To: design group
Subject: kick-off, remote-controlled walking tyrannosaurus

Our retail customers want a dinosaur for children from four years up. It walks, roars, plays music, breathes lit mist and throws a picture on the floor. We are a toy maker and plan 60,000 sets a year, each a dinosaur with its remote.

We have moulding, decorating, welding and assembly lines and a toolroom. Suppliers cover motors, electronics, metalwork, rubber, textiles, die casting and packaging.

What we need:
- The complete dinosaur stays within 350 mm long, 150 mm wide and 260 mm high in every pose. It ships in our standard carton, 260 x 260 x 200 mm inside. A child may finish it without tools.
- The set weighs no more than 550 g with cells.
- The dinosaur runs at 4.5 V from AA cells and draws no more than 4 W in use.
- It walks at 50 mm/s or more on smooth indoor floors without falling over. Head and mouth move as it walks; the arms can be posed by hand.
- It takes 3 ml of tap water, and spills must not reach the electrics. The picture is at least 50 mm across.
- A child's hand presses with 20 N: down on the snout, down on the tail, and in any direction at an ankle. Nothing may break. A leg held fast while it walks must do no harm.
- A mouth that closes on a finger presses with no more than 5 N.
- The remote stays within 125 x 90 x 40 mm, works across 3 m in the same room, and has separate commands for walking, roaring, music, mist and stop.
- EN 71-1 and EN 62115 apply. Cells are reached only with a tool, and lid screws stay with their lids.
- Factory cost is no more than 9 euros a set without cells.

Please come back with a layout, the choices behind it, and an honest list of what still needs testing.

## Design

**What the hand and the floor ask**

Walking loads are small, because the toy weighs under 4 N. The child's hand sets the sizes. With the hip 85 mm above the ankle, 20 N there gives 1.7 N m at the hip. On the snout, 65 to 82 mm ahead of the neck's pivot as the head nods, it gives 1.3 to 1.6 N m. The hand also stops legs, so the drive must be able to slip.

**Walking without balancing**

A real step lifts one foot. The 150 mm width lets me set the feet 72 mm apart, but the inner toes then end 8 mm short of the middle plane. The weight would fall outside a single foot. Overlapping feet would collide as they pass, and active balance needs sensors and more motors, which the 9 euros won't carry.

So no foot leaves the floor. Each has an 8 mm front roller with a soft tyre and a ratchet that turns forward only, and a plain 6 mm heel roller. The foot moving back grips while the other rolls ahead. The heel roller stands 3 mm behind the ankle. By estimate the toy rears at 1.7 m/s² and a stride asks 1.2.

The legs swing nearly 15 degrees each way. A sole fixed to the leg would drive its toes, 54 mm ahead of the ankle, 12 mm into the floor. A link parallel to the leg, 6.6 mm ahead of hip and ankle, keeps the sole level. It is bowed acetal, so that a forced foot bends it.

**One motor for legs, head and jaw**

A motor for each leg would add 17 g, a second gear train and a way to keep them in step. Cost decides for one 130-size motor, giving 0.8 mN m at 8,000 rpm.

A crown stage of 10:30 turns the drive across the body. Spur stages of 10:34, 10:34 and 10:38 follow, 131.8 to 1 in all. The crank makes 8,000 / 131.8 = 61 turns a minute. With about 0.53 left after four meshes it has 0.8 x 131.8 x 0.53 = 56 mN m; walking should take about 27. A worm drive at an efficiency of 0.3 would leave 32, too little for tired cells.

Each crank pin runs 8.6 mm off centre in a slotted lever, 33.5 mm from the hip. On the slow, pushing stroke the pin is 42.1 mm from the hip, so the leg gets 56 x 42.1 / 8.6 = 274 mN m, or 3.2 N at the ankle.

**When a child holds a leg**

A stalled motor would put about 190 mN m on the crank. The last wheel therefore drives through six sloping dogs under a spring. It should slip at about 78 mN m, though friction can move this from 55 to 112. In mid-stroke even 112 gives only 6.5 N at the ankle; near the ends of the stroke, where the leg hardly moves, it is more. The wheel backs off on a round sleeve, so nothing has to slide on the square shaft under torque. The controller also cuts a stalled motor. A peg in a slot of the thigh stops a leg forced past its stride.

**A head that nods and a mouth that gives way**

An eccentric of 1.4 mm on the crank shaft nods the head 14 degrees through a rod. The hand on the snout loads that rod with up to 1,645 N mm / 12.0 mm = 137 N. Its 7 x 3 mm section, bowed 3 mm, sees 137 / 21 + 137 x 3 / 24.5 = 23 MPa, and acetal yields at about 65. Across its 3 mm, at a modulus of 2,700 MPa, it would buckle at π² x 2,700 x 15.75 / 48.7² = 177 N.

A second link, from trunk to jaw, shuts the mouth by 20 degrees as the head comes down. A stiff link would crush a finger, so this one is waved, with an estimated 0.7 mm of give a newton. If the jaw is blocked for its whole travel, the link's pin is 2.4 mm short and the link carries 3.4 N.

**Mist, light and picture**

Heat is the obvious way to make vapour, but even one gram of water a minute takes over 40 W. A perforated piezo disc needs 1.5 W and stays cold. A wick feeds it from a tank of 15.4 x 18.4 x 14.2 mm, or 4 ml. The filler is sealed in the crown by an O-ring, so spilt water runs off outside the head, and the mist horn drains into the mouth. A blue LED lights the mist.

The projector sits in the throat: a white LED, a film and one moulded lens. The tube shows 3.6 mm of film, 10.5 mm behind the lens. At 175 mm that makes a picture of 3.6 x 175 / 10.5 = 60 mm.

**Cells between the hips**

Three AA cells give 4.5 V. Side by side in a box they need 47 mm, and the hip recesses leave 44. Two under one take 32 mm. They load from the belly, which keeps their weight low. Waisted screws with toothed washers stay in both lids.

**A tail that clicks in**

The toy is 317 mm long with its head down and won't fit the carton. Without the tail it is about 221 mm. The tail has an arrowhead that snaps into the trunk and two keys against twisting.

**Moulding for 60,000 sets**

At an assumed 30 s a shot, 60,000 shots take 500 hours, so one cavity serves most pieces. Trunk, tail, head, jaw and legs are ABS halves with walls of 1.6 to 1.8 mm. The skin leans at least 3 degrees so that its scales leave the mould. Gears, cranks and links are acetal, which runs greased on steel and on itself. Arms, teeth and tongue are PVC, which bends against a child. Feet, leg links, hip levers and cranks each serve both sides from one tool. The crank shaft is headed from wire, and the contacts are stamped.

Motor, speaker, disc, LEDs, switches, pins and screws are bought. An infrared link needs one small receiver and no radio module; it suits use in one room and serves the cost.

**Wires and assembly**

Seven keyed plugs meet one main board. Six wires go to the head close to the neck's axis, where 14 degrees of nod hardly pull them. Two posts in the head grip them in a slit sleeve.

Gears, shaft and motor are laid into the left gearbox half, which is then closed. Each trunk half gets its leg and arm. Speaker, left head half, board, battery box and gearbox go into the left trunk half, then mist unit and projector. The right head half closes the head, the teeth are glued to the left halves of head and jaw, and the right trunk half closes the body. Head and trunk are screwed, so disc, wick and gearbox can be reached.

**Check against the brief**

- Size: met, at 317 x 128 x 231 mm of 350 x 150 x 260 over all poses. Carton: met, with the tail packed loose and clicked in without tools; 221 x 231 x 128 mm leaves 72 of the 200 mm for tail and remote.
- Mass: met by estimate, 380 g plus 100 g for the remote, or 480 of 550 g with cells.
- Supply: met in normal use. Motor 0.3 A, disc 0.35 A, speaker 0.1 A on average and LEDs 0.02 A make 3.5 W, and 3.9 W while the clutch slips at 78 mN m. Slipping at 112 mN m would take about 4.4 W, and a stalled motor exceeds 4 W for up to a second before it is cut off. The controller must therefore switch off mist and sound while the motor draws more than 0.4 A; even stalled at 0.8 A, motor and LEDs then take 0.82 x 4.5 = 3.7 W. This and the 3.9 W lie within a tenth of the limit, so the currents of motor, disc and speaker must still be measured.
- Walking: to be tested. A crank turn gives 84 mm, or 85 mm/s; ratchet play can take this to 79 before any slip. The soles clear the floor by 0.8 mm and the tail by less than half a millimetre, so rugs are out.
- Moving head and mouth, posable arms: met, through 14, 20 and 133 degrees. Rubber rings hold the arms.
- Water: met, about 3.6 ml once wick and lid have taken their room. Seals: to be tested. Spills: open, since water running down the head can enter the trunk by the gap round the neck and reach the electrics. The gap needs a collar that sheds it, which isn't in the model yet. Picture: met, 55 to 65 mm as the head nods.
- 20 N on the snout: to be tested. The rod holds, but the neck's bushes may have little to spare. Their stress must be worked out first, and bushes and pins thickened if it is too high.
- 20 N on the tail: to be tested. On the floor the tail soon rests. With the toy held up, the load acts 110 mm behind the seam's lower edge, and 20 x 110 / 28 = 79 N pulls on the upper barbs, which may let go. Before release their hold must be calculated and, if it falls short, the 0.7 mm barbs deepened.
- 20 N at the ankle: to be tested. Pulled sideways, the 8 mm hip stub sees about 33 MPa, close to what ABS takes. The inner leg halves must be moulded in polycarbonate, which yields at about 60 MPa; it costs more, and the hip's grease must not craze it. The model that follows has neither this nor the switching-off under Supply nor the collar under Water yet, and it can't be released until it has all three.
- Held leg: to be tested, since the slip torque depends on grease. The force near the ends of the stroke has yet to be worked out.
- Finger in the mouth: met by estimate, 0.4 N at the chin and 2.4 N at 10 mm from the pivot, of 5 N allowed. To be confirmed by test.
- Remote: size met, 110 x 78 x 33 mm of 125 x 90 x 40, with five buttons for the five commands. Range: to be tested.
- EN 71-1 and EN 62115: to be tested. Tool-only lids with captive screws: met.
- Cost: not costed. One motor, infrared, shared tools and single cavities serve it; 40 screws a set work against it. Parts and labour must be added up before we commit to tools.

design.py (build123d, millimetres) builds the pieces and their assembly, and ends with product, the parts list, where each made piece names the folder of its shop programs. Its other words: bodies: what moves as one, the first standing still; joins: how the copies of a body hold; joints: a tree, each at 0 in the pose drawn; holds_by: the pair that keeps a setting, or hand, or load; flexible: thin and springy; stops: copies that meet at the end of a range; loops: pins that close a linkage; couples: gears, screws, belts and cables; followers: pushed along until they touch; cables: drawn only; order: each copy with the way it comes from, and how far; show: about six seconds of the product at work; set: formed after fitting; beside: lies by the product; yearly: how many are made in a year; spec: the ratings, loads, sizes and flows of such a product; turn: leaves its place by turning; drives: what moves each axis. Part 1 of 4:

FILE: design.py
"""Infrared walking tyrannosaurus with mist and projector, and its paw remote."""
import math
from bisect import bisect
from functools import cache
from itertools import accumulate, pairwise

from build123d import *


# Pieces that part on the toy's middle plane are drawn in side view: x to the tail, y up, z to the toy's left.
SIDE = Location(Plane.XZ)
LEFT, RIGHT = 1, -1
DRAFT, PIN_DRAFT = 0.7, 0.6
SKIN_DRAFT, SHUT_OFF = 3, 3  # of the scaly skin, and of edges where the mould's halves shut on each other
GRAIN = 1  # between the control points of a skin
WALL, THIN_WALL, RIB = 1.8, 1.6, 1.2
PLAY = 0.2  # running fits of moulded pieces
GLUE = 0.06  # glued pins
CORNER, ROOT = 0.7, 0.5  # inside corners between walls, and at the roots of bosses and ribs
GATE_SUNK = 0.6  # a gate's vestige stays under the face that runs
LEAD = 0.4  # chamfers that lead a pin into its hole
SETTLED = 0.07  # holes of hip, ankle and leg link stand so far off their pins that these bear already, and the toy's weight doesn't pitch it forward

# Axes, in side view
HIP = (3, 102)
STRIDE, ANKLE_HEIGHT = 21, 20
ANKLE = (HIP[0] + STRIDE, ANKLE_HEIGHT)  # of the left leg, at the back of its stroke
SWING = math.degrees(math.atan2(STRIDE, HIP[1] - ANKLE_HEIGHT))
SHOULDER = (-54, 126)
NECK = (-55, 147)
JAW = (-84, 178)
EYE, EYELID = (-88, 207), 5.6
RIGHT_ARM_RAISED = 7
LEG_PLANE, ARM_PLANE = 36, 30  # from the middle plane
ARM_SPLAY = 0.2  # outward, for each millimetre ahead of the shoulder
HIP_FLOOR, ARM_FLOOR, JAW_FLOOR = 24, 25, 15
THIGH_R, ANKLE_R, SHOULDER_R, JAW_R = 25, 11, 9.5, 10

# Skins. A row is one section: its point on the back, its point on the belly, its half width,
# how full it is toward back and belly (2: an ellipse), and where between them it is widest.
TRUNK = (
    (-37.5, 166.5, -80, 139.5, 24, 2.5, 2.5, 0.5),
    (-26, 165, -78.5, 128.5, 27.5, 2.4, 2.4, 0.5),
    (-14, 161.5, -72, 116, 31, 2.3, 2.4, 0.52),
    (0, 156, -60, 103.5, 33, 2.3, 2.4, 0.54),
    (13, 148.5, -46, 95, 34.5, 2.3, 2.3, 0.53),
    (23, 141.5, -37, 87, 35, 2.3, 2.2, 0.5),
    (32.5, 134.5, -30, 76, 35, 2.4, 2.0, 0.47),
    (41.5, 126.5, -18, 67, 34.5, 2.4, 2.0, 0.45),
    (50.5, 116.5, -2, 64, 33, 2.4, 2.1, 0.46),
    (58.5, 107, 15, 61, 29.5, 2.3, 2.2, 0.48),
    (66.5, 96.5, 31, 57, 25.5, 2.3, 2.3, 0.5),
    (72, 87.5, 43, 53.5, 22.3, 2.3, 2.3, 0.5),
    (77.5, 78.5, 52, 48.8, 19.6, 2.3, 2.3, 0.5),
)
TAIL = (
    (74.5, 83.5, 48, 51, 20.7, 2.3, 2.3, 0.5),
    (84, 67, 62, 42, 17, 2.2, 2.2, 0.5),
    (92, 53, 73, 33, 14.5, 2.2, 2.2, 0.5),
    (100, 38.5, 84, 23, 12.3, 2.1, 2.1, 0.5),
    (109, 24.5, 97, 12, 10.3, 2.1, 2.1, 0.5),
    (119, 16.5, 113, 3.5, 8.5, 2, 2, 0.5),
    (131, 14, 131, 0.6, 7, 2, 2, 0.5),
    (146, 13.7, 148, 1, 6.2, 2, 2, 0.5),
    (159, 14.7, 161, 4, 5.2, 2, 2, 0.5),
    (169.5, 15.3, 171.5, 7.5, 4.2, 2, 2, 0.5),
)
HEAD = (
    (-34, 153, -64, 126, 18, 2.3, 2.3, 0.5),
    (-36.5, 163, -73.5, 134, 20, 2.3, 2.3, 0.5),
    (-40, 172, -77, 144, 20.3, 2.3, 2.3, 0.5),
    (-41.5, 182, -79, 154, 20.3, 2.3, 2.3, 0.5),
    (-46, 191.5, -84, 160, 20.5, 2.3, 2.4, 0.52),
    (-53.5, 201, -92, 165, 21, 2.3, 2.5, 0.54),
    (-62, 209, -98, 171, 21.5, 2.4, 2.7, 0.55),
    (-71, 216, -103, 177, 21.5, 2.6, 3, 0.55),
    (-82, 220.5, -108, 183, 20.5, 2.7, 3, 0.57),
    (-94, 223.3, -113, 189, 17.5, 2.4, 3, 0.6),
    (-103, 226, -117, 194, 15.3, 2.2, 3, 0.63),
    (-111, 227.2, -120.5, 198.5, 13.6, 2.1, 3, 0.66),
    (-117.3, 227.5, -123.5, 202, 11.5, 2, 3, 0.64),
    (-121, 225.3, -126, 204.5, 9.5, 2, 3, 0.55),
    (-125, 222.8, -129, 207, 7, 2, 3, 0.38),
    (-129, 220.5, -132, 209, 4, 2, 3, 0.15),
)
BROW = (  # from behind the eye to its front: upper edge, lower edge; it stands on a plane inside the skull
    (-67.5, 215.5, -69, 209.5, 10, 2.6, 3, 0.5),
    (-74, 217.7, -76, 210, 12, 2.6, 3.2, 0.62),
    (-80, 219.3, -81.5, 211.8, 12.8, 2.5, 4, 0.72),
    (-87, 220.3, -87.5, 213.6, 12.3, 2.4, 4.5, 0.72),
    (-92, 221, -92, 213.8, 11, 2.3, 4, 0.68),
    (-97.5, 220.5, -96, 212.5, 8.5, 2.2, 3, 0.6),
)
BROW_PLANE, BROW_ENDS = 8, (4, 4)
LOWER_JAW = (
    (-70, 198, -70, 166, 20, 3, 2.8, 0.55),
    (-82, 197, -82, 164, 20.5, 3, 2.8, 0.55),
    (-95, 194, -95, 162.5, 19, 3, 2.6, 0.5),
    (-106, 191, -106, 165, 15.5, 3, 2.6, 0.45),
    (-118, 189, -118, 168.5, 13, 3, 2.6, 0.45),
    (-137, 188, -137, 170.5, 10.5, 3, 2.6, 0.45),
)
LEG = (  # the left leg, from the top of the thigh: rear edge, front edge
    (28, 127, -22, 127, 14, 2.5, 2.5, 0.5),
    (28, 114, -22, 114, 14, 2.5, 2.5, 0.5),
    (28, 102, -22, 102, 14, 2.5, 2.5, 0.5),
    (26.5, 89, -19.5, 89, 13.5, 2.4, 2.4, 0.5),
    (21, 78, -16.5, 76, 12.5, 2.3, 2.3, 0.5),
    (16, 70, -14.5, 66, 11.3, 2.3, 2.3, 0.5),
    (16.5, 66.5, -12, 58.5, 11, 2.3, 2.3, 0.5),
    (21, 63, -5, 53, 11, 2.3, 2.3, 0.52),
    (27.5, 57, 5.5, 47.5, 10.5, 2.3, 2.3, 0.5),
    (32, 51, 13, 42.5, 9.7, 2.4, 2.4, 0.5),
    (37.5, 48.5, 16.5, 38.5, 10, 2.4, 2.4, 0.5),
    (42.5, 40.5, 17.5, 34.5, 10.3, 2.4, 2.4, 0.5),
    (39, 32, 16.5, 30, 9.7, 2.6, 2.6, 0.5),
    (36, 25.5, 14.2, 25, 9.7, 3, 3.2, 0.5),
    (35, 20, 13, 20, 9.7, 3.2, 3.5, 0.5),
    (35, 15, 13, 15, 9.7, 3.2, 3.5, 0.5),
    (35, 9, 13, 9, 9.7, 3.2, 3.5, 0.5),
)
INNER_THIGH = LEG_PLANE - HIP_FLOOR - 0.3  # the inner half is flat here
LEG_INNER = tuple((*r[:4], min(r[4], INNER_THIGH), *((4.5, 4.5) if r[1] > 80 else (3, 3) if r[1] > 75 else r[5:7]), r[7]) for r in LEG)
ARM = (  # from the shoulder to the wrist: upper edge, lower edge
    (-53.3, 139.4, -40.6, 125.3, 6.5, 2.4, 2.4, 0.5),
    (-60.4, 133.1, -47.6, 118.9, 6.5, 2.4, 2.4, 0.5),
    (-64.5, 126.5, -54.5, 115.5, 5.2, 2.3, 2.3, 0.5),
    (-67.5, 122, -60.5, 111.5, 3.9, 2.4, 2.4, 0.5),
    (-70.5, 120.5, -67.5, 108, 3.2, 2.6, 2.6, 0.5),
    (-76, 120.3, -77.5, 110, 2.9, 2.6, 2.6, 0.5),
    (-84, 120.8, -86, 114, 2.9, 2.4, 2.4, 0.5),
    (-90, 123, -92, 115, 2.9, 2.6, 2.6, 0.5),
    (-98, 126, -100, 116, 2.7, 2.6, 2.6, 0.5),
)
FINGERS = (
    ((-90, 121.6, -91, 118.6, 1.6, 2, 2, 0.5), (-96, 126.2, -98, 121.8, 2.3, 2, 2, 0.5), (-103, 129.5, -103.5, 124.9, 2.4, 2, 2, 0.5),
     (-108.5, 129, -107.5, 124.7, 2.1, 2, 2, 0.5), (-113.5, 126, -111.8, 123.6, 1.3, 2, 2, 0.5)),
    ((-90, 119.8, -90, 116.4, 1.5, 2, 2, 0.5), (-97, 120.3, -97, 115.5, 2.3, 2, 2, 0.5), (-103, 120.3, -102.5, 115.7, 2.4, 2, 2, 0.5),
     (-108.5, 118.3, -106.5, 114.5, 2.1, 2, 2, 0.5), (-112.5, 114.8, -110.5, 112.9, 1.3, 2, 2, 0.5)),
)
# The foot is drawn in plan, under its ankle; a row's width is its height.
MIDDLE_TOE = tuple((x, half, x, -half, high, full, full, 0.5) for x, half, high, full in (
    (12, 8.5, 17, 3.2), (0, 10, 19, 3), (-12, 11.5, 19, 2.8), (-22, 10, 15, 2.6), (-32, 8, 12.5, 2.5), (-39, 7, 12, 2.5), (-44, 6.8, 12, 2.5)))
SIDE_TOE = (
    (13, 11.3, 13, 0.6, 15, 3.4, 2.4, 0.55), (2, 12.6, 1, 0.6, 15.5, 3.4, 2.4, 0.55), (-8, 15, -10, 1.5, 15, 3, 2.4, 0.55), (-17.5, 19.5, -22, 5.5, 13.5, 2.7, 2.4, 0.5),
    (-26, 24, -31.5, 11.3, 11.8, 2.5, 2.4, 0.5), (-30, 26, -35, 13.7, 11.7, 2.5, 2.5, 0.5), (-34, 27.7, -38.8, 15.8, 11.7, 2.5, 2.5, 0.5),
)
# A claw, from inside its toe to its point; its hollow ends at the fifth row
CLAW = tuple((x, half, x, -half, high, 1.9, 1.9, 0.5) for x, half, high in (
    (-6, 5, 9.6), (0, 5.2, 10), (3, 4.7, 9.3), (5.5, 3.9, 7.9), (7.5, 2.9, 6.1), (9.2, 1.9, 3.9), (10.6, 0.9, 1.7)))
MIDDLE_CLAW, SIDE_CLAW = ((-43.5, 0), 180), ((-36.1, 21.1), 157)  # root and heading
HEEL = 8
TOE_WEB = tuple((x, half, x, -half, 4.5, 4, 4, 0.5) for x, half in ((-14, 8), (-24, 12), (-37, 19)))


def toward(start, length, degrees):
    """The point at a length and an angle from another."""
    return (start[0] + length * math.cos(math.radians(degrees)), start[1] + length * math.sin(math.radians(degrees)))


def heading(start, end):
    return math.degrees(math.atan2(end[1] - start[1], end[0] - start[0]))


def turned(point, about, degrees):
    return toward(about, math.dist(point, about), heading(about, point) + degrees)


def box(x0, x1, y0, y1, r=0.5):
    """The wheels of a rectangle with round corners."""
    return ((x0 + r, y0 + r, r), (x1 - r, y0 + r, r), (x1 - r, y1 - r, r), (x0 + r, y1 - r, r))


def placed(wheels, at, degrees=0):
    return tuple((*toward(at, math.hypot(x, y), heading((0, 0), (x, y)) + degrees), r) for x, y, r in wheels)


def creases(height, radius, *lines):
    """Ridges (or, below 0, furrows) of one size along several lines."""
    return tuple((height, radius, line) for line in lines)


def knobs(height, radius, *places):
    """Single scales that stand proud."""
    return creases(height, radius, *(((x, y), (x + 0.5, y)) for x, y in places))


def rings(rows, first, last, count, depth, radius):
    """Furrows across a limb, evenly spread between two of its rows."""
    lines = []
    for k in range(count):
        whole, part = divmod(first + (last - first) * k / (count - 1), 1)
        ax, ay, bx, by = (a + (b - a) * part for a, b in zip(rows[int(whole)][:4], rows[int(whole) + 1]))
        lines.append(((ax + (ax - bx) / 5, ay + (ay - by) / 5), (bx + (bx - ax) / 5, by + (by - ay) / 5)))
    return creases(-depth, radius, *lines)


# Sculpture: height, radius and line. Muscles shape the whole wall; folds are cut in its outside only.
TRUNK_MUSCLES = (
    (3.2, 7, tuple(toward(HIP, THIGH_R + 2, a) for a in range(-25, 120, 18))),  # the hood over the thigh
    (1.5, 13, ((-48, 146), (-38, 142))),
    (1.5, 16, ((-26, 132), (-24, 118))),
    (-1.2, 7, ((-46, 102), (-32, 93), (-18, 80))),
)
TRUNK_FOLDS = creases(
    -0.7, 1.7,
    ((-66, 142), (-56, 147), (-48, 145), (-42, 139)), ((-64, 138), (-52, 139), (-44, 136), (-36, 126), (-31, 117)),
    ((-45, 140), (-35, 136), (-28, 128), (-26, 117), (-29, 107)), ((-52, 151), (-42, 149), (-35, 143)),
    ((-30, 140), (-22, 134), (-19, 124), (-22, 113)), ((-22, 141), (-15, 135), (-14, 125)),
    ((-42, 127), (-38, 120), (-36, 109)), ((-45, 119), (-42, 113), (-41, 106)),
    ((-39, 122), (-35, 124)), ((-37, 117), (-32, 119)), ((-36, 112), (-31, 114)),
    ((-71, 134), (-73, 126), (-70, 117)), ((-57, 114), (-51, 106), (-40, 99)), ((-52, 114), (-46, 104)),
    ((-34, 85), (-27, 85), (-16, 77)), ((-32, 79), (-24, 77), (-14, 71)),
    ((31, 78), (36, 84)), ((34, 71), (39, 76)), ((40, 65), (52, 68), (62, 79)), ((22, 64), (36, 62), (46, 57)),
) + creases(
    -0.3, 1.9,
    ((-30, 161), (-27, 151), (-26, 144)), ((-21, 159), (-17, 149), (-15, 140)), ((-11, 156), (-8, 146), (-7, 137)),
    ((0, 152), (1, 138)), ((11, 146), (10, 137)), ((36, 121), (40, 110), (38, 96)), ((46, 113), (48, 100), (43, 90)), ((56, 102), (56, 91), (52, 84)),
) + creases(  # the edge of the shoulder's plates, and the rim of the hood
    0.6, 2.4, ((-44, 156), (-37, 154), (-31, 148), (-30, 143)), ((-28, 143), (-22, 143.5), (-14, 139), (-10, 131)), tuple(toward(HIP, THIGH_R + 3.6, a) for a in range(-34, 120, 12)),
) + creases(-0.5, 1.7, tuple(toward(HIP, THIGH_R + 6.5, a) for a in range(-34, 108, 12)))
TAIL_FOLDS = rings(TAIL, 0.7, 5, 11, 0.2, 2)
HOLLOW_RIM = ((-95, 216), (-99.5, 220.5), (-105, 223), (-111, 222.8), (-114.3, 218.5), (-113, 212.5), (-108, 208.5), (-103, 207.7))
HEAD_MUSCLES = (
    (2.8, 5.5, ((-90, 217), (-82, 216), (-72, 213.5))),  # the skull under the brow
    (-2.8, 8.5, ((-88, 208), (-84, 206.5))),  # eye socket
    (1.6, 6, ((-97, 203), (-92, 194.5), (-79, 193), (-75, 203))),  # cheek
    (-1.7, 7, ((-107, 216), (-100, 214))),  # hollow before the eye
)
HEAD_FOLDS = creases(
    -0.65, 1.6,
    ((-63, 202), (-66, 190), (-73, 183)), ((-56, 198), (-61, 186), (-71, 177), (-82, 162)), ((-50, 192), (-58, 181), (-69, 173), (-81, 158)),
    ((-45, 185), (-56, 176), (-66, 169), (-76, 157)), ((-43, 178), (-54, 170), (-63, 163), (-76, 151)),
    ((-42, 171), (-52, 164), (-62, 154), (-75, 145)), ((-40, 165), (-50, 158), (-62, 148), (-73, 140)),
    ((-123, 221), (-120, 222)),
) + creases(  # along the lip, and round the eye's socket
    -0.5, 1.5, ((-124, 216.5), (-119, 210.5), (-112, 207), (-103, 205), (-97, 197)), ((-94.5, 212), (-94, 203), (-88, 196.5), (-81, 197.5), (-78.5, 205)),
) + creases(0.7, 1.8, tuple(toward(EYE, EYELID, a) for a in range(0, 361, 30))) + creases(1, 1.9, HOLLOW_RIM) + knobs(  # eyelids, the hollow's rim, and warts behind the eye
    1, 2.2, (-75, 205), (-71.5, 204.5), (-69, 208), (-65.5, 209), (-74.5, 201), (-70, 200.5), (-77, 197), (-73, 196.5), (-77, 193), (-83.5, 199.5),
) + knobs(  # the scales in the hollow, and along the lip and the cheek
    0.65, 1.9, (-110, 219), (-106.5, 219.5), (-103, 218.5), (-110.5, 215.5), (-107, 216), (-103.5, 215), (-100, 216), (-108, 212.5), (-104.5, 211.5), (-101, 212), (-97.5, 212.5),
    (-121, 216.5), (-118, 218.5), (-118, 214), (-100.5, 201), (-98.5, 197.5), (-96, 194.5), (-92, 194), (-88, 193.5), (-84.5, 193.5), (-81, 193.5),
)
BROW_SCALES = (3, 0.5)
CHEEK_RIBS = tuple(((x, 181, 0.4), (x + 1.2, 188, 0.4)) for x in (-96.5, -94.5, -92.5, -90.5, -88.5, -86.5))  # of the web in the corner of the mouth
JAW_FOLDS = creases(-0.4, 1.8, ((-132, 177.5), (-112, 177), (-96, 178)), ((-104, 169), (-92, 168), (-82, 174)), *(((x, 176), (x + 1, 168)) for x in range(-128, -104, 5)))
JAW_FOLDS += creases(-0.35, 1.5, ((-101, 175.5), (-101, 171)), ((-97, 175.5), (-97, 170.5)), ((-93, 180), (-93, 171)), ((-89, 182), (-88.5, 173)), ((-85, 185), (-83.5, 176)))
ARM_FOLDS, ARM_SCALES = rings(ARM, 1.7, 3.3, 4, 0.35, 1.4) + rings(ARM, 5.9, 6.4, 2, 0.25, 1.4), (3, 0.25)
FINGER_FOLDS = tuple(rings(finger, 1.7, 2.7, 2, -0.45, 2) + rings(finger, 3.2, 3.25, 2, 0.15, 1.3) for finger in FINGERS)  # two knuckles, and the root of the claw
LEG_MUSCLES = (
    (1.5, 9, ((14, 59), (23, 52))),  # calf
    (1.4, 7, ((31, 42), (34, 40))),  # hock
    (-1.2, 4.5, ((-8, 59), (3, 61), (12, 67))),  # fold of the knee
    (-1, 4.5, ((14, 49), (25, 40), (28, 27))),
)
SHIN_SCUTES = creases(-0.6, 1.7, *(((x - 4, y + 1), (x + 7, y - 1.5)) for x, y in ((17, 36), (17, 31.5), (16, 27), (15, 22.5))), *(((x - 2, y - 2), (x + 3, y + 3)) for x, y in ((13, 42), (8, 45.5), (3, 48.5), (-2, 52))))
SHIN_SCUTES += creases(0.5, 1.8, ((-4, 57), (6, 51), (16, 45.5), (24, 41), (26, 32), (25, 23), (24, 15)))
TENDONS = creases(0.8, 1.8, ((28.5, 49.5), (32.5, 45), (33, 38), (32, 28)), ((34, 48.5), (37.5, 45.5), (36.5, 39)))
KNEE_FOLDS = creases(-0.35, 1.5, ((-13, 66), (-6, 65.5), (1, 69)), ((-12.5, 62), (-5.5, 62), (3, 67), (10, 70)), ((-8, 59), (-3, 59), (6, 63.5), (13, 68)), ((28.5, 52), (26.5, 47), (29, 41)))
SCARS = ((-11, 97.5), (-4, 100.5), (6, 99.5), (12, 103), (16, 111)), ((-10, 83), (-3, 86), (7, 86), (13, 86), (19, 92))
LEG_FOLDS = SHIN_SCUTES + KNEE_FOLDS + creases(0.7, 4, *SCARS) + creases(-1.2, 2, *SCARS)
CLAW_COLLAR = 2.2  # each toe ends in a rounded cuff, out of which its claw grows
MIDDLE_TOE_FOLDS = rings(MIDDLE_TOE, 2.2, 4.85, 7, 0.6, 1.7)
SIDE_TOE_FOLDS = creases(-0.6, 1.7, *(((x - 4, y - 8), (x, y + 1)) for x, y in ((-11, 11.5), (-15.5, 14), (-20, 16), (-24.5, 18.5), (-28.5, 20.5))))
SIDE_TOE_FOLDS += creases(0.5, 1.6, *(((x - 3, y - 5), (x, y + 1)) for x, y in ((-8.5, 10.5), (-13, 13), (-17.5, 15), (-22, 17.5), (-26.5, 19.5))))
TRUNK_SCALES, TAIL_SCALES, HEAD_SCALES, JAW_SCALES, THIGH_SCALES = (4.6, 0.45), (4, 0.3), (3.8, 0.7), (3.6, 0.2), (4, 0.45)  # size and height

# Tapping screws: shank, pilot hole, clearance hole, well for the head, boss
BIG = dict(d=2.6, pilot=2.05, clear=2.8, well=5.4, boss=6)
SMALL = dict(d=2.3, pilot=1.8, clear=2.5, well=4.9, boss=5.4)
SLOTTED = 0.2  # each way, for the scatter of a long moulding
SPIGOT, HEAD_SEAT = 1.2, 2.8  # a boss enters the other half so far; the screw's head bears so far behind the parting

# The works lie along the trunk: s runs to the tail and t to the back, from the hip axis
TRUNK_SLOPE = -33
WORKS = SIDE * Pos(*HIP) * Rot(0, 0, TRUNK_SLOPE)
BELLY = WORKS * Rot(-90, 0, 0)


def works(s, t):
    """A place in the works, in side view."""
    return toward(HIP, math.hypot(s, t), heading((0, 0), (s, t)) + TRUNK_SLOPE)


def aside(point):
    """A place in side view, in the works."""
    return toward((0, 0), math.dist(HIP, point), heading(HIP, point) - TRUNK_SLOPE)


# Gear train: 10:30, 10:34, 10:34 and 10:38 give 131.8 to 1, or 61 strides a minute at 8,000 rpm. Teeth, pins and dogs are greased
MODULE, SHIFT, CENTRE_PLAY, BACKLASH = 0.5, 0.2, 0.05, 0.1  # with all play taken up, the last mesh keeps a contact ratio of 1.07
PINION, CROWN, SECOND, THIRD, OUTPUT = 10, 30, 34, 34, 38
CRANK_AT = (-30, 15)
THIRD_AT = toward(CRANK_AT, MODULE * (PINION + OUTPUT) / 2 + CENTRE_PLAY, 35)
SECOND_AT = toward(THIRD_AT, MODULE * (PINION + THIRD) / 2 + CENTRE_PLAY, -25)
CROWN_AT = toward(SECOND_AT, MODULE * (PINION + SECOND) / 2 + CENTRE_PLAY, -11)
MOTOR_Z, MOTOR_FACE = 3.4, CROWN_AT[0] + 15.5  # the gearbox parts on the motor's axis
MOTOR_D, MOTOR_FLATS, MOTOR_LENGTH, MOTOR_BOSSES, MOTOR_SHAFT, MOTOR_TAG = 20.1, 15.1, 25, (6.15, 10), 9.5, (4.2, 5.8)  # 130 frame
PINION_LENGTH, PINION_BORE, PINION_FLOOR = 4.9, 1.96, 0.9  # it is pressed on until the shaft meets its floor
WHEEL_FACE, END_PLAY = 2.5, 0.1
SECOND_Z, THIRD_Z, OUTPUT_Z = 2.3, -0.8, -5.5  # the underside of each wheel
CROWN_Z, CROWN_TOOTH, CROWN_DISC = 6.7, 1.1, 1.5
GEAR_PIN, GEAR_PIN_LENGTH, GEAR_PIN_SEAT, GEAR_BORE, GEAR_HUB = 2, 24, 2.8, 2.08, 3.7
GEAR_ENDS = {CROWN_AT: (2.1, CROWN_Z + CROWN_DISC), SECOND_AT: (-1.7, 9.4), THIRD_AT: (-6.9, 9.4)}  # each gear runs loose on its pin, between two bosses
CASE_INSIDE, CASE_WALL = 11, 1.5
CASE_OUTSIDE = CASE_INSIDE + CASE_WALL
CASE_SCREWS = ((-38.5, 27.5), (-3, 28.3), (11, 6.8))
CASE_PEGS, CASE_PEG = ((8, 19), (33, 17)), 5.6
CASE_BACK = MOTOR_FACE + MOTOR_LENGTH + 0.2
CASE_LUG = (CASE_BACK + 4.3, CROWN_AT[1] + 8.8)  # a fourth screw, behind the motor
CASE = ((*CRANK_AT, 10.6), *((CASE_BACK - 1, CROWN_AT[1] + t, 1) for t in (-9.5, 9.5)), (*CASE_SCREWS[1], 2.4), (*THIRD_AT, 10), (*CASE_SCREWS[0], 2.4))
SQUARE, SQUARE_END, SQUARE_HOLE, SHAFT_END, SHAFT_LENGTH, JOURNAL = 2.4, 14, 2.45, 2.2, 33.4, 8
DOGS, DOG_HEIGHT, DOG_FLANK, CLUTCH_D, CLUTCH_DISC, CLUTCH_SLEEVE, CLUTCH_LIFT = 6, 0.6, 60, 11, 1.2, 5.2, 1
CLUTCH_Z = OUTPUT_Z + WHEEL_FACE + DOG_HEIGHT
CRANK_END = CASE_INSIDE - 0.1
# The spring gives 15.6 N with the dogs lifted. At a friction of 0.1, 0.2 or 0.3 the clutch slips at 55, 78 or 112 mN m; walking takes 27, the stalled motor gives 190
CLUTCH_SPRING = dict(wire=0.7, outer=7.4, active_coils=2.5, free_length=9.6, fitted_length=round(CRANK_END + OUTPUT_Z, 2))
CRANK_WEB, CRANK_PIN, CRANK_TIP = (14.4, 16.9), 4, 20.6
LEVER_Z, LEVER_SOCKET, LEVER_FLOOR = (17.4, 19.8), 16.2, 1.3
CRANK_REACH = math.hypot(*CRANK_AT)
THROW = CRANK_REACH * math.tan(math.radians(SWING))
CRANK_ANGLE = heading((0, 0), CRANK_AT) + 90
LEVER_SLOT = tuple((CRANK_REACH + way * (THROW + 0.5), 0, (CRANK_PIN + PLAY) / 2) for way in (-1, 1))

# Hip and ankle
STUB, SPLINE_ROOT, SPLINE_TOOTH, HIP_BUSH = 8, 6.2, 1.8, 20.2
HIP_STOP, HIP_STOP_D, HIP_STOP_TOP = toward(HIP, 16, -20), 6, 28.5  # a peg of the trunk in a slot of the thigh: a leg that is forced past its stride bears on it
LINK_OFFSET, LINK, LINK_PIN, LINK_POST, LINK_POST_ARC = 6.6, 3.4, 3.7, 4, 22
LINK_TOP, LINK_FOOT = toward(HIP, LINK_OFFSET, 180), toward(ANKLE, LINK_OFFSET, 180)
LINK_PATH = (LINK_TOP, (-10, 86), (-5, 66), (8, 58), (21, 50), (27.5, 41), (25.5, 32.5), (19.3, 25.7), LINK_FOOT)
LINK_WIDTHS = (6.4, 6.2, 6.2, 3.6, 6.6, 7.6, 6.4, 3.8, 4.2)
ANKLE_PIN, LUG, CHEEK, LUG_NOSE = 4.2, 7.4, 1.8, 8.75  # the lug is a fork, with the link between its cheeks
LEG_SCREWS, HOCK_PIN, HOCK_PIN_D, LINK_GUIDES = ((12, 112), (10, 83)), (35.5, 41), 2.6, ((-8.5, 80), (21, 48.5))
STUB_FOOT, STUB_RIBS = 3.7, (*LEG_SCREWS, toward(HIP, THIGH_R, 110))  # the stub goes on inside the thigh as a boss, ribbed to the screws' bosses and to the rim
HOCK_GLUE = 0.3  # the ankle's pin locates the halves; the hock's floats in its glue
HIP_RECESS = ((*HIP, THIGH_R + 1.3), (-40, 78, 3), (-30, 50, 3), (12, 60, 3), (7, 90, 21))

# Foot
FOOT_LIFT, PAWL_AT, ROLLER_HALF, AXLE, AXLE_LENGTH = 0.8, -16.5, 3.9, 2, 10
ROLLER_AT, ROLLER_D, HEEL_AT, HEEL_D = -26, 8, 3, 6  # the heel rollers stand behind the ankles, so that the tyres keep their load, and 18 behind the toy's weight: it rears at 1.7 m/s2, and a stride asks 1.2
ROLLERS = ((ROLLER_AT, ROLLER_D), (HEEL_AT, HEEL_D))
AXLE_Z, HEEL_Z = ROLLER_D / 2 - FOOT_LIFT, HEEL_D / 2 - FOOT_LIFT
SOLE, SOLE_SCREWS, SOLE_SEAT, SOLE_PAD = 2.1, ((-21, -12.5), (-21, 12.5)), 2.2, 3.6
RATCHET_TEETH, RATCHET_TIP, RATCHET_ROOT, RATCHET_Z, ROLLER_HUB, ROLLER_WELL = 8, 3.5, 2.3, 1.4, 4.2, 3.8
ROLLER_GATE = (1.43, 0, ROLLER_HALF - GATE_SUNK)
PAWL_BITES = 62  # degrees round the ratchet: there the tooth draws the pawl in

# Shoulder
ARM_PEG, ARM_BOSS, ARM_RING, WASHER = 5, 21.2, 1, 0.5
ARM_PEG_END = ARM_BOSS - 0.8 * ARM_RING
SHOULDER_SEAT = ((*SHOULDER, SHOULDER_R + 0.9), (-80, 130, 6), (-63, 103, 8))

# Neck and jaw: the eccentric nods the head 14 degrees, and a link to the trunk closes the jaw by 20
NECK_PIN, NECK_BUSH, NECK_SHOULDER = 5, 10, 20.7
NECK_RIM = placed(box(-50, 50, 0, 30), (-56.7, 151.4), 32.3)
GATE_LAND = box(-40, -24, 165.9, 170)  # a small flat on the tip of the nape
NECK_BASE = placed(box(-50, 50, -40, -6.5), NECK, 40)
ROD_PIN, ROD_Z, ECCENTRIC, ECCENTRIC_D = toward(NECK, 13, 228), (7.7, 10.7), 1.4, 9
ROD_WIDTH, ROD_PIN_D = 7, 4
ROD_CHAMFER = 0.6  # on the small eye, where the neck's wall curves in
ROD_ANGLE = heading(CRANK_AT, aside(ROD_PIN))
ROD_EYE = toward(CRANK_AT, ECCENTRIC, ROD_ANGLE)
ROD_LENGTH = math.dist(ROD_EYE, aside(ROD_PIN))
ANCHOR, JAW_PIN, JAW_LINK_Z = toward(NECK, 19, -6), toward(JAW, 6.9, 40), (5.8, 7.8)
PIN, SLEEVE, JAW_PEG = 3, 5.2, 4
WAVES, WAVE_START, WAVE_PITCH, WAVE_HEIGHT, WAVE_WIDTH = 7, 6, 3.8, 5, 1.4
MOUTH = ((-150, 150, 2), (-88.5, 155, 2), (-87, 165.3, 2.3), (*JAW, -JAW_R - 0.6), (-91, 184, -7), (-99.3, 190.3, 2), (-106.7, 196.8, 5), (-112, 214.5, -10), (-146, 237.5, 2))
JAW_RECESS = ((*JAW, JAW_R + 0.6), (-104, 189, 2.5), (-104, 160, 2), (-88, 172, 9.2))
JAW_DECK = 181
JAW_OUTLINE = ((-145, 157, 2), (-97, 155, 2), (-88, 172, 8.5), (-84, 177.5, 9.5), (-82.4, 179.4, 8.1), (-96, JAW_DECK + 8, -8), (-145, JAW_DECK - 2, 2))
WIRE_GRIP, GRIP_Z, GRIP_GAP = (-56, 182), 2.8, 3.8  # two posts squeeze the slit sleeve of the head's six wires
WIRE, WIRE_SLEEVE = 0.8, (2.6, 4.2, 5)
HEAD_SCREWS, JAW_SCREWS = ((-116, 219), (-61, 198), (-49, 170)), ((-105, 173),)
EYE_D, EYE_STEM, EYE_FLOOR = 8.6, 5, 17
GUM, TOOTH_BAND, TONGUE_PEGS, TONGUE_PEG = 2.2, 1.4, (-122, -109), 2.6
TEETH_AT, TEETH_SLOPE = (-113, 205), -40  # the upper teeth point square to this line
TEETH = Location((*TEETH_AT, 0), (0, 0, TEETH_SLOPE)) * Rot(90, 0, 0)
# The line of each row on one side, from the front: along the jaw, across, and the lip's level there
UPPER_ROW = ((-19.2, 0, -0.6), (-17.8, 3.6, -0.3), (-13.5, 7, 0.5), (-6, 10.8, 1.8), (1, 13.2, 0.2), (9.5, 16, -2.7), (19.5, 18.2, -0.2))
LOWER_ROW = ((-134, 0, 0), (-132.3, 4.6, 0), (-127.5, 7.8, 0), (-120, 9.7, 0), (-111, 10.9, 0), (-102.5, 11.5, 0))
UPPER_TEETH = dict(count=30, d=3.1, point=3.2, front=4.9, back=3.6)  # point: the length over which a tooth tapers; front, back: its whole length there
LOWER_TEETH = dict(count=30, d=2.6, point=2, front=4.3, back=4.1)
TONGUE = tuple((x, half, x, -half, high, 2.4, 2.4, 0.5) for x, half, high in ((-102, 6.5, 3.6), (-110, 6.5, 3.8), (-119, 5.5, 3.2), (-128, 4, 2.4)))

# Mist unit: 4 ml of water, a wick and a 16 mm piezo disc. It is drawn from the middle of its face, and aims up, over the shut jaw
MIST_AT, MIST_SLOPE = (-91.3, 194.3), -13
TANK_LENGTH, TANK_HALF, TANK_Z, TANK_WALL, TANK_FRONT = 20, 10.5, (-4.5, 11), 1.3, 3.3
TANK_PEG_X, TANK_PEG, WELD = 11.5, 3, 0.35
DISC_D, DISC, DISC_SEAT, DISC_SEAT_D, WICK = 16, 0.6, 2, 18, 5
LIP, LIP_BORE = 0.9, 13.6  # the gasket holds the disc's rim between two lips, which the clamp squeezes by 22% with about 40 N
CLAMP, CLAMP_SCREWS, EAR = 2.5, 12.7, 6.6
HORN, HORN_HALF, HORN_LENGTH = (-9.5, 5), 7.8, 11
FILLER_X, FILLER, FILLER_BORE, FILLER_TOP, VENT = 7.5, 8, 5.8, 26.9, 0.6
FILLER_RING, GLAND, GLAND_D = 1.5, (24.1, 25.9), 10.4  # an O-ring seals the filler in the crown, so that what is spilt runs off outside
FLAP, FLAP_HALF, FLAP_THICK, STUD_X, STUD, CROWN_UNDER = (-3.5, 15), 5, 1.2, -0.6, 2.4, 24.3
MIST_LED, MIST_LED_ANGLE, MIST_LED_PAD = (-109.6, 204.9), 251, 2
# Projector: the film stands 10.5 behind a lens of 9.9 mm, 175 away at half a nod
BEAM_AT, BEAM_ANGLE = (-79.3, 156.5), 55
TUBE_D, TUBE_LENGTH, TUBE_COLLAR, TUBE_FLAT = 8.2, 20, (12, 16), 3.5
LENS_D, LENS_EDGE, LENS_RADIUS, LENS_SEAT, FILM_AT, FILM_D, FILM = 6, 1.2, 9.4, 1.8, 12, 5, 0.2
LENS_CONIC = -3.5  # both faces are hyperbolas, so that the lens's rim and its middle focus alike
FILM_TAB, FILM_TAB_LENGTH = (-1, 2), 7  # off centre in a slot of the tube, whose flat is keyed in the head

# Battery bay for three AA cells (IEC LR6), two under one
CELL_D, CELL_LENGTH, CELL_PITCH, CELL_ROOM = 14.3, 50.3, 14.6, 7.4
CONTACT, TANG, TANG_OFFSET, TANG_TOP, CONTACT_HALF = 0.4, 2.6, 4.4, 11.8, (5.7, 4.5)
CELL_SPRING = dict(wire=0.45, outer=4.6, active_coils=4, free_length=8.4, fitted_length=4.6)  # 5.5 N
BAY_HALF, BAY_WALL = (CELL_LENGTH + CELL_SPRING["fitted_length"]) / 2 + CONTACT, 1.4
TANG_BEND, TANG_ANGLE = CELL_ROOM + BAY_WALL + 0.1, 60
# Each lid's screw is waisted; a toothed washer that grips the waist behind the thread keeps it in its lid
LID_SCREW_LENGTH, LID_THREAD, WAIST, KEEPER, KEEPER_ROOM = 12, 4.8, 1.8, (4.4, 0.25), 5.7
WIRE_GUIDES, WIRE_GUIDE_Y = (-30, -22, -5), 12.3  # fingers on the box keep the wires off the crank and the hip
BAY_S, LOW_CELLS, BELLY_CUT, BAY_FLANGE = -21, -19.3, -25, (-22.9, -21.5)
TOP_CELL = LOW_CELLS + CELL_PITCH * math.sin(math.radians(60))
LID_ENDS, LID_SCREW, LID_SEAT, LID_TAB = (-54, 18), 12.4, 1.6, (-29.2, -27.9)
BELLY_OPENING = ((LID_ENDS[0] + 0.3, -50, 0.3), (LID_ENDS[1] + 3, -50, 0.3), (LID_ENDS[1] - 0.3, BELLY_CUT - 0.3, 0.3), (LID_ENDS[0] + 0.3, BELLY_CUT - 0.3, 0.3))

# The rest of the trunk's inside
TRUNK_SCREWS = ((-20, 155, 6), (29, 127.5, 6), (62.5, 89, 5), (44, 58.7, 0), (-72.8, 126.5, 0))
SPEAKER_AT, SPEAKER_D, SPEAKER_Z = works(51, 2), 27, (12.9, 15.3)
SOUND_HOLES = tuple(toward((45.5, 79.5), 4, a) for a in range(0, 360, 60))
BOARD_AT, BOARD_SIZE, BOARD, BOARD_Z, BOARD_HOLES = (32, -7), (42, 19), 1.2, 7.5, ((-17.5, 0), (6.5, 6))
PAD_PITCH = 3.6  # of the pads that the remote's wires are soldered to; each row is given by its first pad
# Keyed sockets: pins, their pitch and their holes, length, width and height of the socket, height with its plug
POWER = dict(pins=2, pitch=2, hole=0.75, size=(5.9, 4.5, 6), mated=8)  # JST PH
SIGNAL = dict(pins=2, pitch=1.25, hole=0.5, size=(4.25, 3.2, 4.2), mated=5.7)  # Molex PicoBlade
SENSOR = dict(SIGNAL, pins=3, size=(5.5, 3.2, 4.2))
AUDIO = dict(pins=2, pitch=1.5, hole=0.75, size=(4.5, 3.5, 4.5), mated=5.9)  # JST ZH: the speaker's plug carries the supply, and fits no other socket
SOCKETS = dict(supply=(POWER, -9, 6.8), motor=(POWER, 8.4, -6), mist=(SIGNAL, -17.6, -6.8), mouth=(SIGNAL, -9, -6.8), projector=(SIGNAL, -3.6, -6.8),
               speaker=(AUDIO, 17.8, 6.8), receiver=(SENSOR, 16.6, -6.8))
SWITCH_AT, SWITCH_SLOPE, SWITCH_SIZE, SWITCH_TRAVEL = (18, 63.2), -11, (11, 5, 6), 3
RECEIVER_AT, RECEIVER_SLOPE, RECEIVER_SIZE, LEAD_PITCH = works(26, 36.8), -48, (7.5, 3.2, 7), 2.54  # VS1838B
SEAM_AT, SEAM_SLOPE = (63, 65.5), -40  # the tail is packed loose and clicks in here
TAIL_SCREWS, TAIL_PIN = ((76, 54), (101, 23.5)), (150, 7.6)
PLUG_HALF, PLUG_HEIGHT, PLUG_KEYS, BARB = 8, 6.5, 13.5, 0.7
BARB_LAND, BARB_RELIEF = 0.4, 0.3  # a barb swings toward the tail as it is pressed in; its back leans away, so that it springs out behind the wall

# Remote: x to the right, y up
REMOTE = ((-27.5, -28, 10.5), (0, -72, -40), (27.5, -28, 10.5), (43, -6, 12), (40, 15, 11.5), (25, 25.5, 12), (0, 19, 20), (-25, 25.5, 12), (-40, 15, 11.5), (-43, -6, 12))
REMOTE_FACE, REMOTE_BACK, REMOTE_EDGE = 12.5, -18.5, 7
REMOTE_STANDS = Pos(-278, 26, 38.5) * Rot(0, 0, -5) * Rot(90, 0, 0)
TOE_BUTTON, TOE_BUTTONS = (9, 11.3), ((-29, 0.5, 35), (-11.5, 16, 15), (11.5, 16, -15), (29, 0.5, -35))
PAD_AT, INDICATOR_AT, SENDER_AT = (0, -15), (0, 2), (0, 30.2)
PAD_BUTTON = ((-9.6, -4.8, 6.5), (0, -25, -15.5), (9.6, -4.8, 6.5), (11, -2, 5.3), (13.8, 9, -5.7), (0, 2.9, 9), (-13.8, 9, -5.7), (-11, -2, 5.3))
BUTTON_TOP, BUTTON_FLANGE, BUTTON_TRAVEL = 14.2, 1.1, 0.3
BUTTON_SLACK = 0.4  # under the shell, so that no stack of tolerances holds a switch down
REMOTE_CRACKS = (((13, 31), (19, 29), (25, 22), (29, 14)), ((33, 24), (39, 17), (42, 6), (42.5, -8), (38, -20), (34, -27), (33.5, -20)),
                 ((17.5, 7.5), (22, 4.5)), ((34.5, 18.5), (36, 13)), ((44.5, -4), (49, -4.5)), ((43.5, -11), (47.5, -12)))
REMOTE_SCREWS = ((-28, -27), (28, -27), (30, 24), (-30, 24))
REMOTE_BOARD, REMOTE_BOARD_Z, REMOTE_BOARD_HOLES, REMOTE_PROPS = ((-35, 35, -21, 20.5), 2.7, ((-20, -17.7), (20, -17.7), (0, 17.7)), ((-33, 8.5), (33, 8.5)))
REMOTE_LID, REMOTE_LID_SCREW, REMOTE_HOOK, REMOTE_CELLS = 1.5, (33.5, 0), -35.5, -9.6
REMOTE_WELL, REMOTE_LID_BOSS = 2.3, 7.6
REMOTE_PADS = dict(supply=(27, -14), sender=(-1.8, 12))
TACT, TACT_BODY, TACT_HEIGHT = 6, 3.5, 5


# ---------------------------------------------------------------- modelling tools


def between(table, marks, mark):
    """The line of a table at a mark, read off straight between its neighbours."""
    k = min(max(bisect(marks, mark) - 1, 0), len(marks) - 2)
    part = (mark - marks[k]) / (marks[k + 1] - marks[k])
    return [a + (b - a) * part for a, b in zip(table[k], table[k + 1])]


def faired(rows, count):
    """Many rows, on a smooth curve through the few that are given."""
    gaps = [(math.dist(a[:2], b[:2]) + math.dist(a[2:4], b[2:4])) / 2 for a, b in pairwise(rows)]
    rates = [[(v - u) / gap for u, v in zip(a, b)] for (a, b), gap in zip(pairwise(rows), gaps)]
    slopes = [rates[0], *([(p + q) / 2 for p, q in zip(a, b)] for a, b in pairwise(rates)), rates[-1]]
    marks, out = [0, *accumulate(gaps)], []
    for i in range(count + 1):
        k = min(bisect(marks, mark := marks[-1] * i / count) - 1, len(gaps) - 1)
        t, gap = (mark - marks[k]) / gaps[k], gaps[k]
        out.append([(1 + 2 * t) * (1 - t) ** 2 * a + t * (1 - t) ** 2 * gap * p + t * t * (3 - 2 * t) * b + t * t * (t - 1) * gap * q
                    for a, b, p, q in zip(rows[k], rows[k + 1], slopes[k], slopes[k + 1])])
    return out


def sections(rows, depth, domes, step):
    """Rows at even steps, for the surface that lies at a depth under the skin; each end is domed over the length given."""
    fine, inner, run = faired(rows, 300), [], [0]
    for k, row in enumerate(fine):
        before, after = fine[max(k - 1, 0)], fine[min(k + 1, len(fine) - 1)]
        across = (Vector(*row[2:4]) - Vector(*row[:2])).normalized()
        moves = [Vector(*after[i:i + 2]) - Vector(*before[i:i + 2]) for i in (0, 2)]
        ahead = [abs(move.cross(across).Z) for move in moves]
        back, belly = (Vector(*row[i:i + 2]) + across * way * depth * min(move.length / gain, 1.8) for i, way, move, gain in zip((0, 2), (1, -1), moves, ahead))
        inner.append([back.X, back.Y, belly.X, belly.Y, row[4] - depth * math.hypot(1, 2 * (after[4] - before[4]) / sum(ahead)), *row[5:]])
        run.append(run[-1] + sum(ahead) / 4)
    run, table = run[:-1], []
    turns = [math.radians(a) for a in range(4, 90, 2)]
    places = [(domes[0] - (domes[0] - depth) * math.cos(t), math.cos(t)) for t in turns if domes[0]]
    places += [(domes[0] + (run[-1] - sum(domes)) * k / 300, 0) for k in range(301)]
    places += [(run[-1] - domes[1] + (domes[1] - depth) * math.cos(t), math.cos(t)) for t in turns[::-1] if domes[1]]
    for mark, out in places:
        ax, ay, bx, by, width, n_back, n_belly, mid = between(inner, run, mark)
        cx, cy, f = ax + (bx - ax) * mid, ay + (by - ay) * mid, math.sqrt(1 - out * out)
        table.append([cx + (ax - cx) * f, cy + (ay - cy) * f, cx + (bx - cx) * f, cy + (by - cy) * f, width * (1 - out ** n_back) ** (1 / n_back), n_back, n_belly, mid])
    marks = [0, *accumulate(math.hypot((math.dist(a[:2], b[:2]) + math.dist(a[2:4], b[2:4])) / 2, b[4] - a[4]) for a, b in pairwise(table))]
    count = max(round(marks[-1] / step), 16)
    return [between(table, marks, marks[-1] * k / count) for k in range(count + 1)]


def chisel(strokes):
    """The height that the strokes add to the skin, as a function of the place in side view."""
    cuts = []
    for height, radius, line in strokes:
        for _ in range(2):
            line = [line[0], *((a[0] + (b[0] - a[0]) * t, a[1] + (b[1] - a[1]) * t) for a, b in pairwise(line) for t in (0.25, 0.75)), line[-1]]
        xs, ys = zip(*line)
        cuts.append((height, radius, list(pairwise(line)), min(xs) - radius, max(xs) + radius, min(ys) - radius, max(ys) + radius))

    def gap(x, y, a, b):
        dx, dy = b[0] - a[0], b[1] - a[1]
        t = min(max(((x - a[0]) * dx + (y - a[1]) * dy) / (dx * dx + dy * dy), 0), 1)
        return math.hypot(x - a[0] - t * dx, y - a[1] - t * dy)

    return lambda x, y: sum(height * math.cos(min(min(gap(x, y, *leg) for leg in legs) / radius, 1) * math.pi / 2) ** 2
                            for height, radius, legs, x0, x1, y0, y1 in cuts if x0 < x < x1 and y0 < y < y1)


def pebbled(x, y, size, height):
    """The height of the scales at a place: they stand in uneven rows, with a furrow between each two."""
    u, v = x / size, y / size / 0.85
    near, next_near, *_ = sorted(math.hypot(i + j % 2 / 2 + math.sin(7 * i + 13 * j) / 4 - u, 0.85 * (j + math.sin(11 * i + 5 * j) / 4 - v))
                                 for i in range(round(u) - 2, round(u) + 2) for j in range(round(v) - 1, round(v) + 2))
    return height * (0.4 + 0.6 * math.sin(min((next_near - near) / 0.5, 1) * math.pi / 2))


def carved_section(row, count, muscles, folds, scales, depth):
    """The points of one section, which stands on the parting plane (or reaches past it), carved and drafted."""
    ax, ay, bx, by, width, n_back, n_belly, mid = row
    past = 0.5 if depth else 0
    length, lean, arch = math.hypot(bx - ax, by - ay), math.tan(math.radians(SKIN_DRAFT)), []
    for k in range(121):
        c, s = math.cos(k * math.pi / 120), abs(math.sin(k * math.pi / 120))
        n, half = (n_back, length * mid) if c > 0 else (n_belly, length * (1 - mid))
        r = (abs(c) ** n + s ** n) ** (-1 / n)
        arch.append((length * mid - (half - min(lean * width, half / 2) * r * s) * r * c, (width + past) * r * s - past))
    marks = [0, *accumulate(math.dist(a, b) for a, b in pairwise(arch))]
    plain = [between(arch, marks, marks[-1] * k / count) for k in range(count + 1)]
    place, carved = lambda u: (ax + (bx - ax) * u / length, ay + (by - ay) * u / length), []
    for k, (u, z) in enumerate(plain):
        way = math.radians(heading(plain[k - 1], plain[k + 1])) if 0 < k < count else math.pi / 2 * (-1 if k else 1)
        at = place(u - depth * math.sin(way))
        fold = folds(*at)
        rise = muscles(*at) + fold + (pebbled(*at, *scales) * min(z / 4, 1) * min(max(1 + fold / 0.5, 0), 1) if scales else 0)
        carved.append([u - rise * math.sin(way), z + rise * math.cos(way) if 0 < k < count else -past])
    for k in range(count // 2, count):
        for near, far, way in ((carved[k], carved[k + 1], 1), (carved[count - k], carved[count - k - 1], -1)):
            far[0] = near[0] + way * max(way * (far[0] - near[0]), min(lean * abs(far[1] - near[1]), length / count / 4))
    return [(*place(u), z) for u, z in carved]


def draped(net):
    """A cubic spline face that follows a net of points and never overshoots it: the points are its control points."""
    def padded(line):
        return [line[0], (line[0] * 2 + line[1]) / 3, *line[1:-1], (line[-1] * 2 + line[-2]) / 3, line[-1]]

    columns = [padded(line) for line in zip(*(padded([Vector(p) for p in row]) for row in net))]
    degree = len(net) + len(columns) + 4  # more than there are points: the kernel then gives a cubic span for each gap
    face = Face.make_surface_from_array_of_points(net, min_deg=degree, max_deg=degree)
    surface = face.geom_adaptor()
    for j, column in enumerate(columns, 1):
        for i, point in enumerate(column, 1):
            surface.SetPole(i, j, point.to_pnt())
    borders = columns[0], columns[-1], [column[0] for column in columns], [column[-1] for column in columns]
    for edge in face.edges():
        curve = edge.geom_adaptor().Curve().BSpline()
        ends = Vector(curve.StartPoint()), Vector(curve.EndPoint())
        for i, point in enumerate(next(line for line in borders if (line[0], line[-1]) == ends), 1):
            curve.SetPole(i, point.to_pnt())
    return face


@cache
def skin(rows, depth=0, domes=(0, 0), muscles=(), folds=(), scales=(), both=False):
    """Half a sculpted body, on z = 0, or both halves. With a depth: what lies so far under its skin, reaching past z = 0."""
    step = 2.2 if depth else GRAIN
    count = 2 * max(round(max(math.dist(r[:2], r[2:4]) / 2 + r[4] for r in rows) * 0.8 / step), 6)
    relief = chisel(muscles), chisel(() if depth else folds), () if depth else scales
    net = [carved_section(row, count, *relief, depth) for row in sections(rows, depth, domes, step)]
    hide = draped(net)
    rims, arches = [[edge for edge in hide.edges() if (abs((edge @ 0.5).Z - net[0][0][2]) < 1e-4) == flat] for flat in (True, False)]
    if both:
        return Solid(Shell([hide, hide.mirror(Plane.XY), *(Face(Wire([arch, arch.mirror(Plane.XY)])) for arch in arches)])).fix()
    chords = [Edge.make_line(arch @ 0, arch @ 1) for arch in arches]
    return Solid(Shell([hide, Face(Wire(rims + chords)), *(Face(Wire(pair)) for pair in zip(arches, chords))])).fix()


def belt(wheels, grow=0, z=0):
    """The outline of a belt round wheels (x, y, radius), anticlockwise; a radius below 0 makes a hollow."""
    wheels = [(x, y, r + grow) for x, y, r in wheels]
    if len(wheels) == 1:
        return Wire.make_circle(wheels[0][2], Plane((*wheels[0][:2], z)))
    ways = [heading(a, b) - 90 - math.degrees(math.asin((b[2] - a[2]) / math.dist(a[:2], b[:2]))) for a, b in pairwise(wheels + wheels[:1])]
    edges = []
    for k, (wheel, after) in enumerate(pairwise(wheels + wheels[:1])):
        wrap = (ways[k] - ways[k - 1]) % 360 - (360 if wheel[2] < 0 else 0)
        edges.append(Edge.make_three_point_arc(*((*toward(wheel, wheel[2], ways[k - 1] + wrap * part), z) for part in (0, 0.5, 1))))
        edges.append(Edge.make_line((*toward(wheel, wheel[2], ways[k]), z), (*toward(after, after[2], ways[k]), z)))
    return Wire(edges)


def prism(wheels, z0, z1, grow=0, draft=DRAFT):
    """A belt's outline, true at z0 and narrowing by the draft toward z1 (widening, if the draft is below 0)."""
    return Solid.make_loft([belt(wheels, grow, z0), belt(wheels, grow - abs(z1 - z0) * math.tan(math.radians(draft)), z1)], ruled=True)


def window(wheels, top):
    """An opening from the parting plane to a height; its edges lean, for the mould's halves to shut on."""
    return prism(wheels, top, -1, -top * math.tan(math.radians(DRAFT)), -SHUT_OFF)


def rooted(solid, floor):
    """A boss or a rib with a fillet at its root, and the floor that it stands on."""
    joined = solid + prism(box(-90, 90, -90, 90), floor, 60, draft=0)
    return joined.fillet(ROOT, [edge for edge in joined.edges() if abs(edge.center().Z - floor) < 0.01 and edge.is_interior])


def rounded(solid, radius):
    """With the edges of its top face rounded."""
    return solid.fillet(radius, solid.faces().sort_by(Axis.Z)[-1].edges())

def post(at, d, z0, z1, draft=DRAFT):
    """A round post, d across at z0 and narrowing by the draft toward z1."""
    base, high = Plane((*at, z0), x_dir=(1, 0, 0), z_dir=(0, 0, z1 - z0)), abs(z1 - z0)
    return Solid.make_cone(d / 2, d / 2 - high * math.tan(math.radians(draft)), high, base) if draft else Solid.make_cylinder(d / 2, high, base)


def peg(at, d, z0, z1, draft=DRAFT, lead=LEAD):
    """A post with a chamfered tip."""
    solid = post(at, d, z0, z1, draft)
    return solid.chamfer(lead, None, [solid.edges().filter_by(GeomType.CIRCLE).sort_by_distance((*at, z1))[0]])


def funnel(at, d, z, way, lead=LEAD):
    """The chamfer at the mouth of a hole that runs from z along +z (way 1) or -z."""
    return post(at, d + 2 * lead, z, z + way * (lead + 0.1), 45)


def rod(start, end, d):
    return Solid.make_cylinder(d / 2, (Vector(end) - Vector(start)).length, Plane(start, z_dir=Vector(end) - Vector(start)))


def cut(*solids):
    add(list(solids), mode=Mode.SUBTRACT)


def through(wheels, grow=0, draft=DRAFT):
    """A cut across the whole half, true on the parting plane and drafted from it."""
    return prism(wheels, -2, 45, grow - 2 * math.tan(math.radians(draft)), -draft)


def recess(wheels, floor, depth, corner=0):
    """A seat sunk into the skin, as it is at a depth under it."""
    seat = prism(wheels, floor - depth, 45, depth, -2)
    return seat.fillet(corner + depth, seat.faces().sort_by(Axis.Z)[0].edges()) if corner else seat


def pillar(at, d, end, bore=0):
    """A boss that hangs from the wall of a half and ends at a height, cored up to that wall."""
    solid = post(at, d, end, 45, -DRAFT)
    return solid - post(at, bore + 0.02, end - 1, 46, PIN_DRAFT) if bore else solid


def mouth_of(wheels, grow):
    """The lead-in of a pocket that opens on the parting plane."""
    return prism(wheels, -0.6, LEAD + 0.1, grow + LEAD + 0.6, 45)


def pocket(wheels, half):
    """Ribs round a bought part, with a ledge at each of its sides."""
    return prism(wheels, -1, 45, RIB, -DRAFT) - [prism(wheels, -2, half + 0.1, 0.15), prism(wheels, half - 1, 46, -0.9, 0.5), mouth_of(wheels, 0.1)]


def wells(places, screw):
    """Where the heads of the screws go in. A place's third number moves the joint of its bosses into the other half."""
    return [post((x, y), screw["well"], HEAD_SEAT - sum(level), 45, -DRAFT) for x, y, *level in places]


def screwing(places, screw, takes_thread, datum=None):
    """What the screws between two halves ask of one of them: bosses in its room, stubs on them, and holes through it.
    Where a pin at a datum locates the halves, the holes are slots that point to it."""
    spigot, mouth, bosses, stubs, holes = screw["pilot"] + 2.3, screw["pilot"] + 0.1, [], [], []
    for x, y, *level in places:
        at, level = (x, y), sum(level)
        if takes_thread:
            bore = post(at, mouth, level - 2, 46, PIN_DRAFT)
            bosses.append(pillar(at, screw["boss"], level or -1) - bore)
            stubs.append(peg(at, spigot, level, level - SPIGOT, 0) - bore)
            continue
        bosses.append(pillar(at, screw["well"] + 2.4, -1))
        stubs += [post(at, screw["well"] + 2.4, 0, -level)] if level else []
        if datum:
            slot = lambda d: tuple((*toward(at, way * SLOTTED, heading(at, datum)), d / 2) for way in (-1, 1))
            holes += [prism(slot(screw["clear"]), 0, 4, draft=0), prism(slot(spigot + 0.15), -1, SPIGOT + 0.1, draft=0), prism(slot(spigot + 0.15), 0, LEAD + 0.1, LEAD, 45)]
        else:
            holes += [post(at, screw["clear"], -level, 4, 0), post(at, spigot + 0.15, -level - 1, SPIGOT + 0.1 - level, 0), funnel(at, spigot + 0.15, -level, 1)]
    return bosses, stubs, [] if takes_thread else holes + wells(places, screw)


def sleeve(at, end, pin=PIN):
    """A bored boss of a right half that reaches across to a link, and takes its pin: the part in the room, and the part past the parting."""
    bore, d = post(at, pin + 0.12, end - 1, 46, PIN_DRAFT), pin + 2.5
    return post(at, d, -1, 45, -DRAFT) - bore, post(at, d, 0, end) - [bore, funnel(at, pin + 0.1, end, 1)]


def flip(side):
    """Halves are drawn as left ones; this turns a right one over."""
    if side == RIGHT:
        mirror(about=Plane.XY, mode=Mode.REPLACE)


def along(at, degrees, start, end, d):
    """A round hole or pin that lies in the parting plane."""
    return rod((*toward(at, start, degrees), 0), (*toward(at, end, degrees), 0), d)


def in_works(wheels):
    return placed(wheels, HIP, TRUNK_SLOPE)


def in_mist(x, y):
    """A place in the mist unit, in side view."""
    return placed(((x, y, 0),), MIST_AT, MIST_SLOPE)[0][:2]


def at_seam(wheels):
    return placed(wheels, SEAM_AT, SEAM_SLOPE)


# ---------------------------------------------------------------- trunk and tail


def trunk_skin(depth):
    return skin(TRUNK, depth, (0, 0), TRUNK_MUSCLES, TRUNK_FOLDS, TRUNK_SCALES)


@cache
def trunk_form(depth):
    """The trunk's left half as a solid, at a depth under its skin."""
    body = trunk_skin(depth) - [recess(HIP_RECESS, HIP_FLOOR, depth, CORNER), recess(SHOULDER_SEAT, ARM_FLOOR, depth),
                                through(in_works(BELLY_OPENING), depth), through(at_seam(box(-0.05, 40, -40, 40)), depth)]
    return body if depth else body - [through(NECK_RIM, draft=SHUT_OFF), through(GATE_LAND)]


def trunk_notches():
    """Openings that the two halves share."""
    floor = BELLY_CUT - 1, BELLY_CUT + WALL + 0.5
    length, high, wide = SWITCH_SIZE
    return [
        window(in_works(box(BAY_S - BAY_HALF - BAY_WALL - 0.4, BAY_S + BAY_HALF + BAY_WALL + 0.4, *floor)), WIDE_BAY + BAY_WALL + 0.3),
        window(in_works(box(BAY_S, LID_SCREW + 3.5, floor[0] + 0.1, floor[1] - 0.1)), 3.5),
        window(in_works(box(LID_ENDS[0] - 3, LID_ENDS[0] + 1, LID_TAB[0] - 0.15, LID_TAB[1] + 1)), 4.2),
        window(at_seam(box(-3, 1, -PLUG_HALF - 0.1, PLUG_HALF + 0.1)), PLUG_HEIGHT + 0.15),
        *(window(at_seam(box(-3, 1, y - 1.65, y + 1.65)), 3.15) for y in (-PLUG_KEYS, PLUG_KEYS)),
        prism(placed(box(-1.6, 1.6 + SWITCH_TRAVEL, -5, 1), toward(SWITCH_AT, -SWITCH_TRAVEL / 2, SWITCH_SLOPE), SWITCH_SLOPE), -1, 1.7),
        prism(placed(box(-4.2, 4.2, high - 1, high + 2), SWITCH_AT, SWITCH_SLOPE), -1, 1.2),
        along(RECEIVER_AT, RECEIVER_SLOPE + 90, -1, 5, 4.3),
        prism(placed(box(2, 6.5, -2.5, -0.7), RECEIVER_AT, RECEIVER_SLOPE), -1, LEAD_PITCH + 0.7),
    ]


def round_hip(start, first, last, d, z0, z1, draft):
    """A post or a slot that is curved round the hip, between two angles from a place."""
    arc = Edge.make_three_point_arc(*(turned(start, HIP, a) for a in (first, (first + last) / 2, last)))
    return Solid.extrude_taper(Face(Wire([arc]).offset_2d(d / 2)).moved(Pos(0, 0, z0)), (0, 0, z1 - z0), draft)
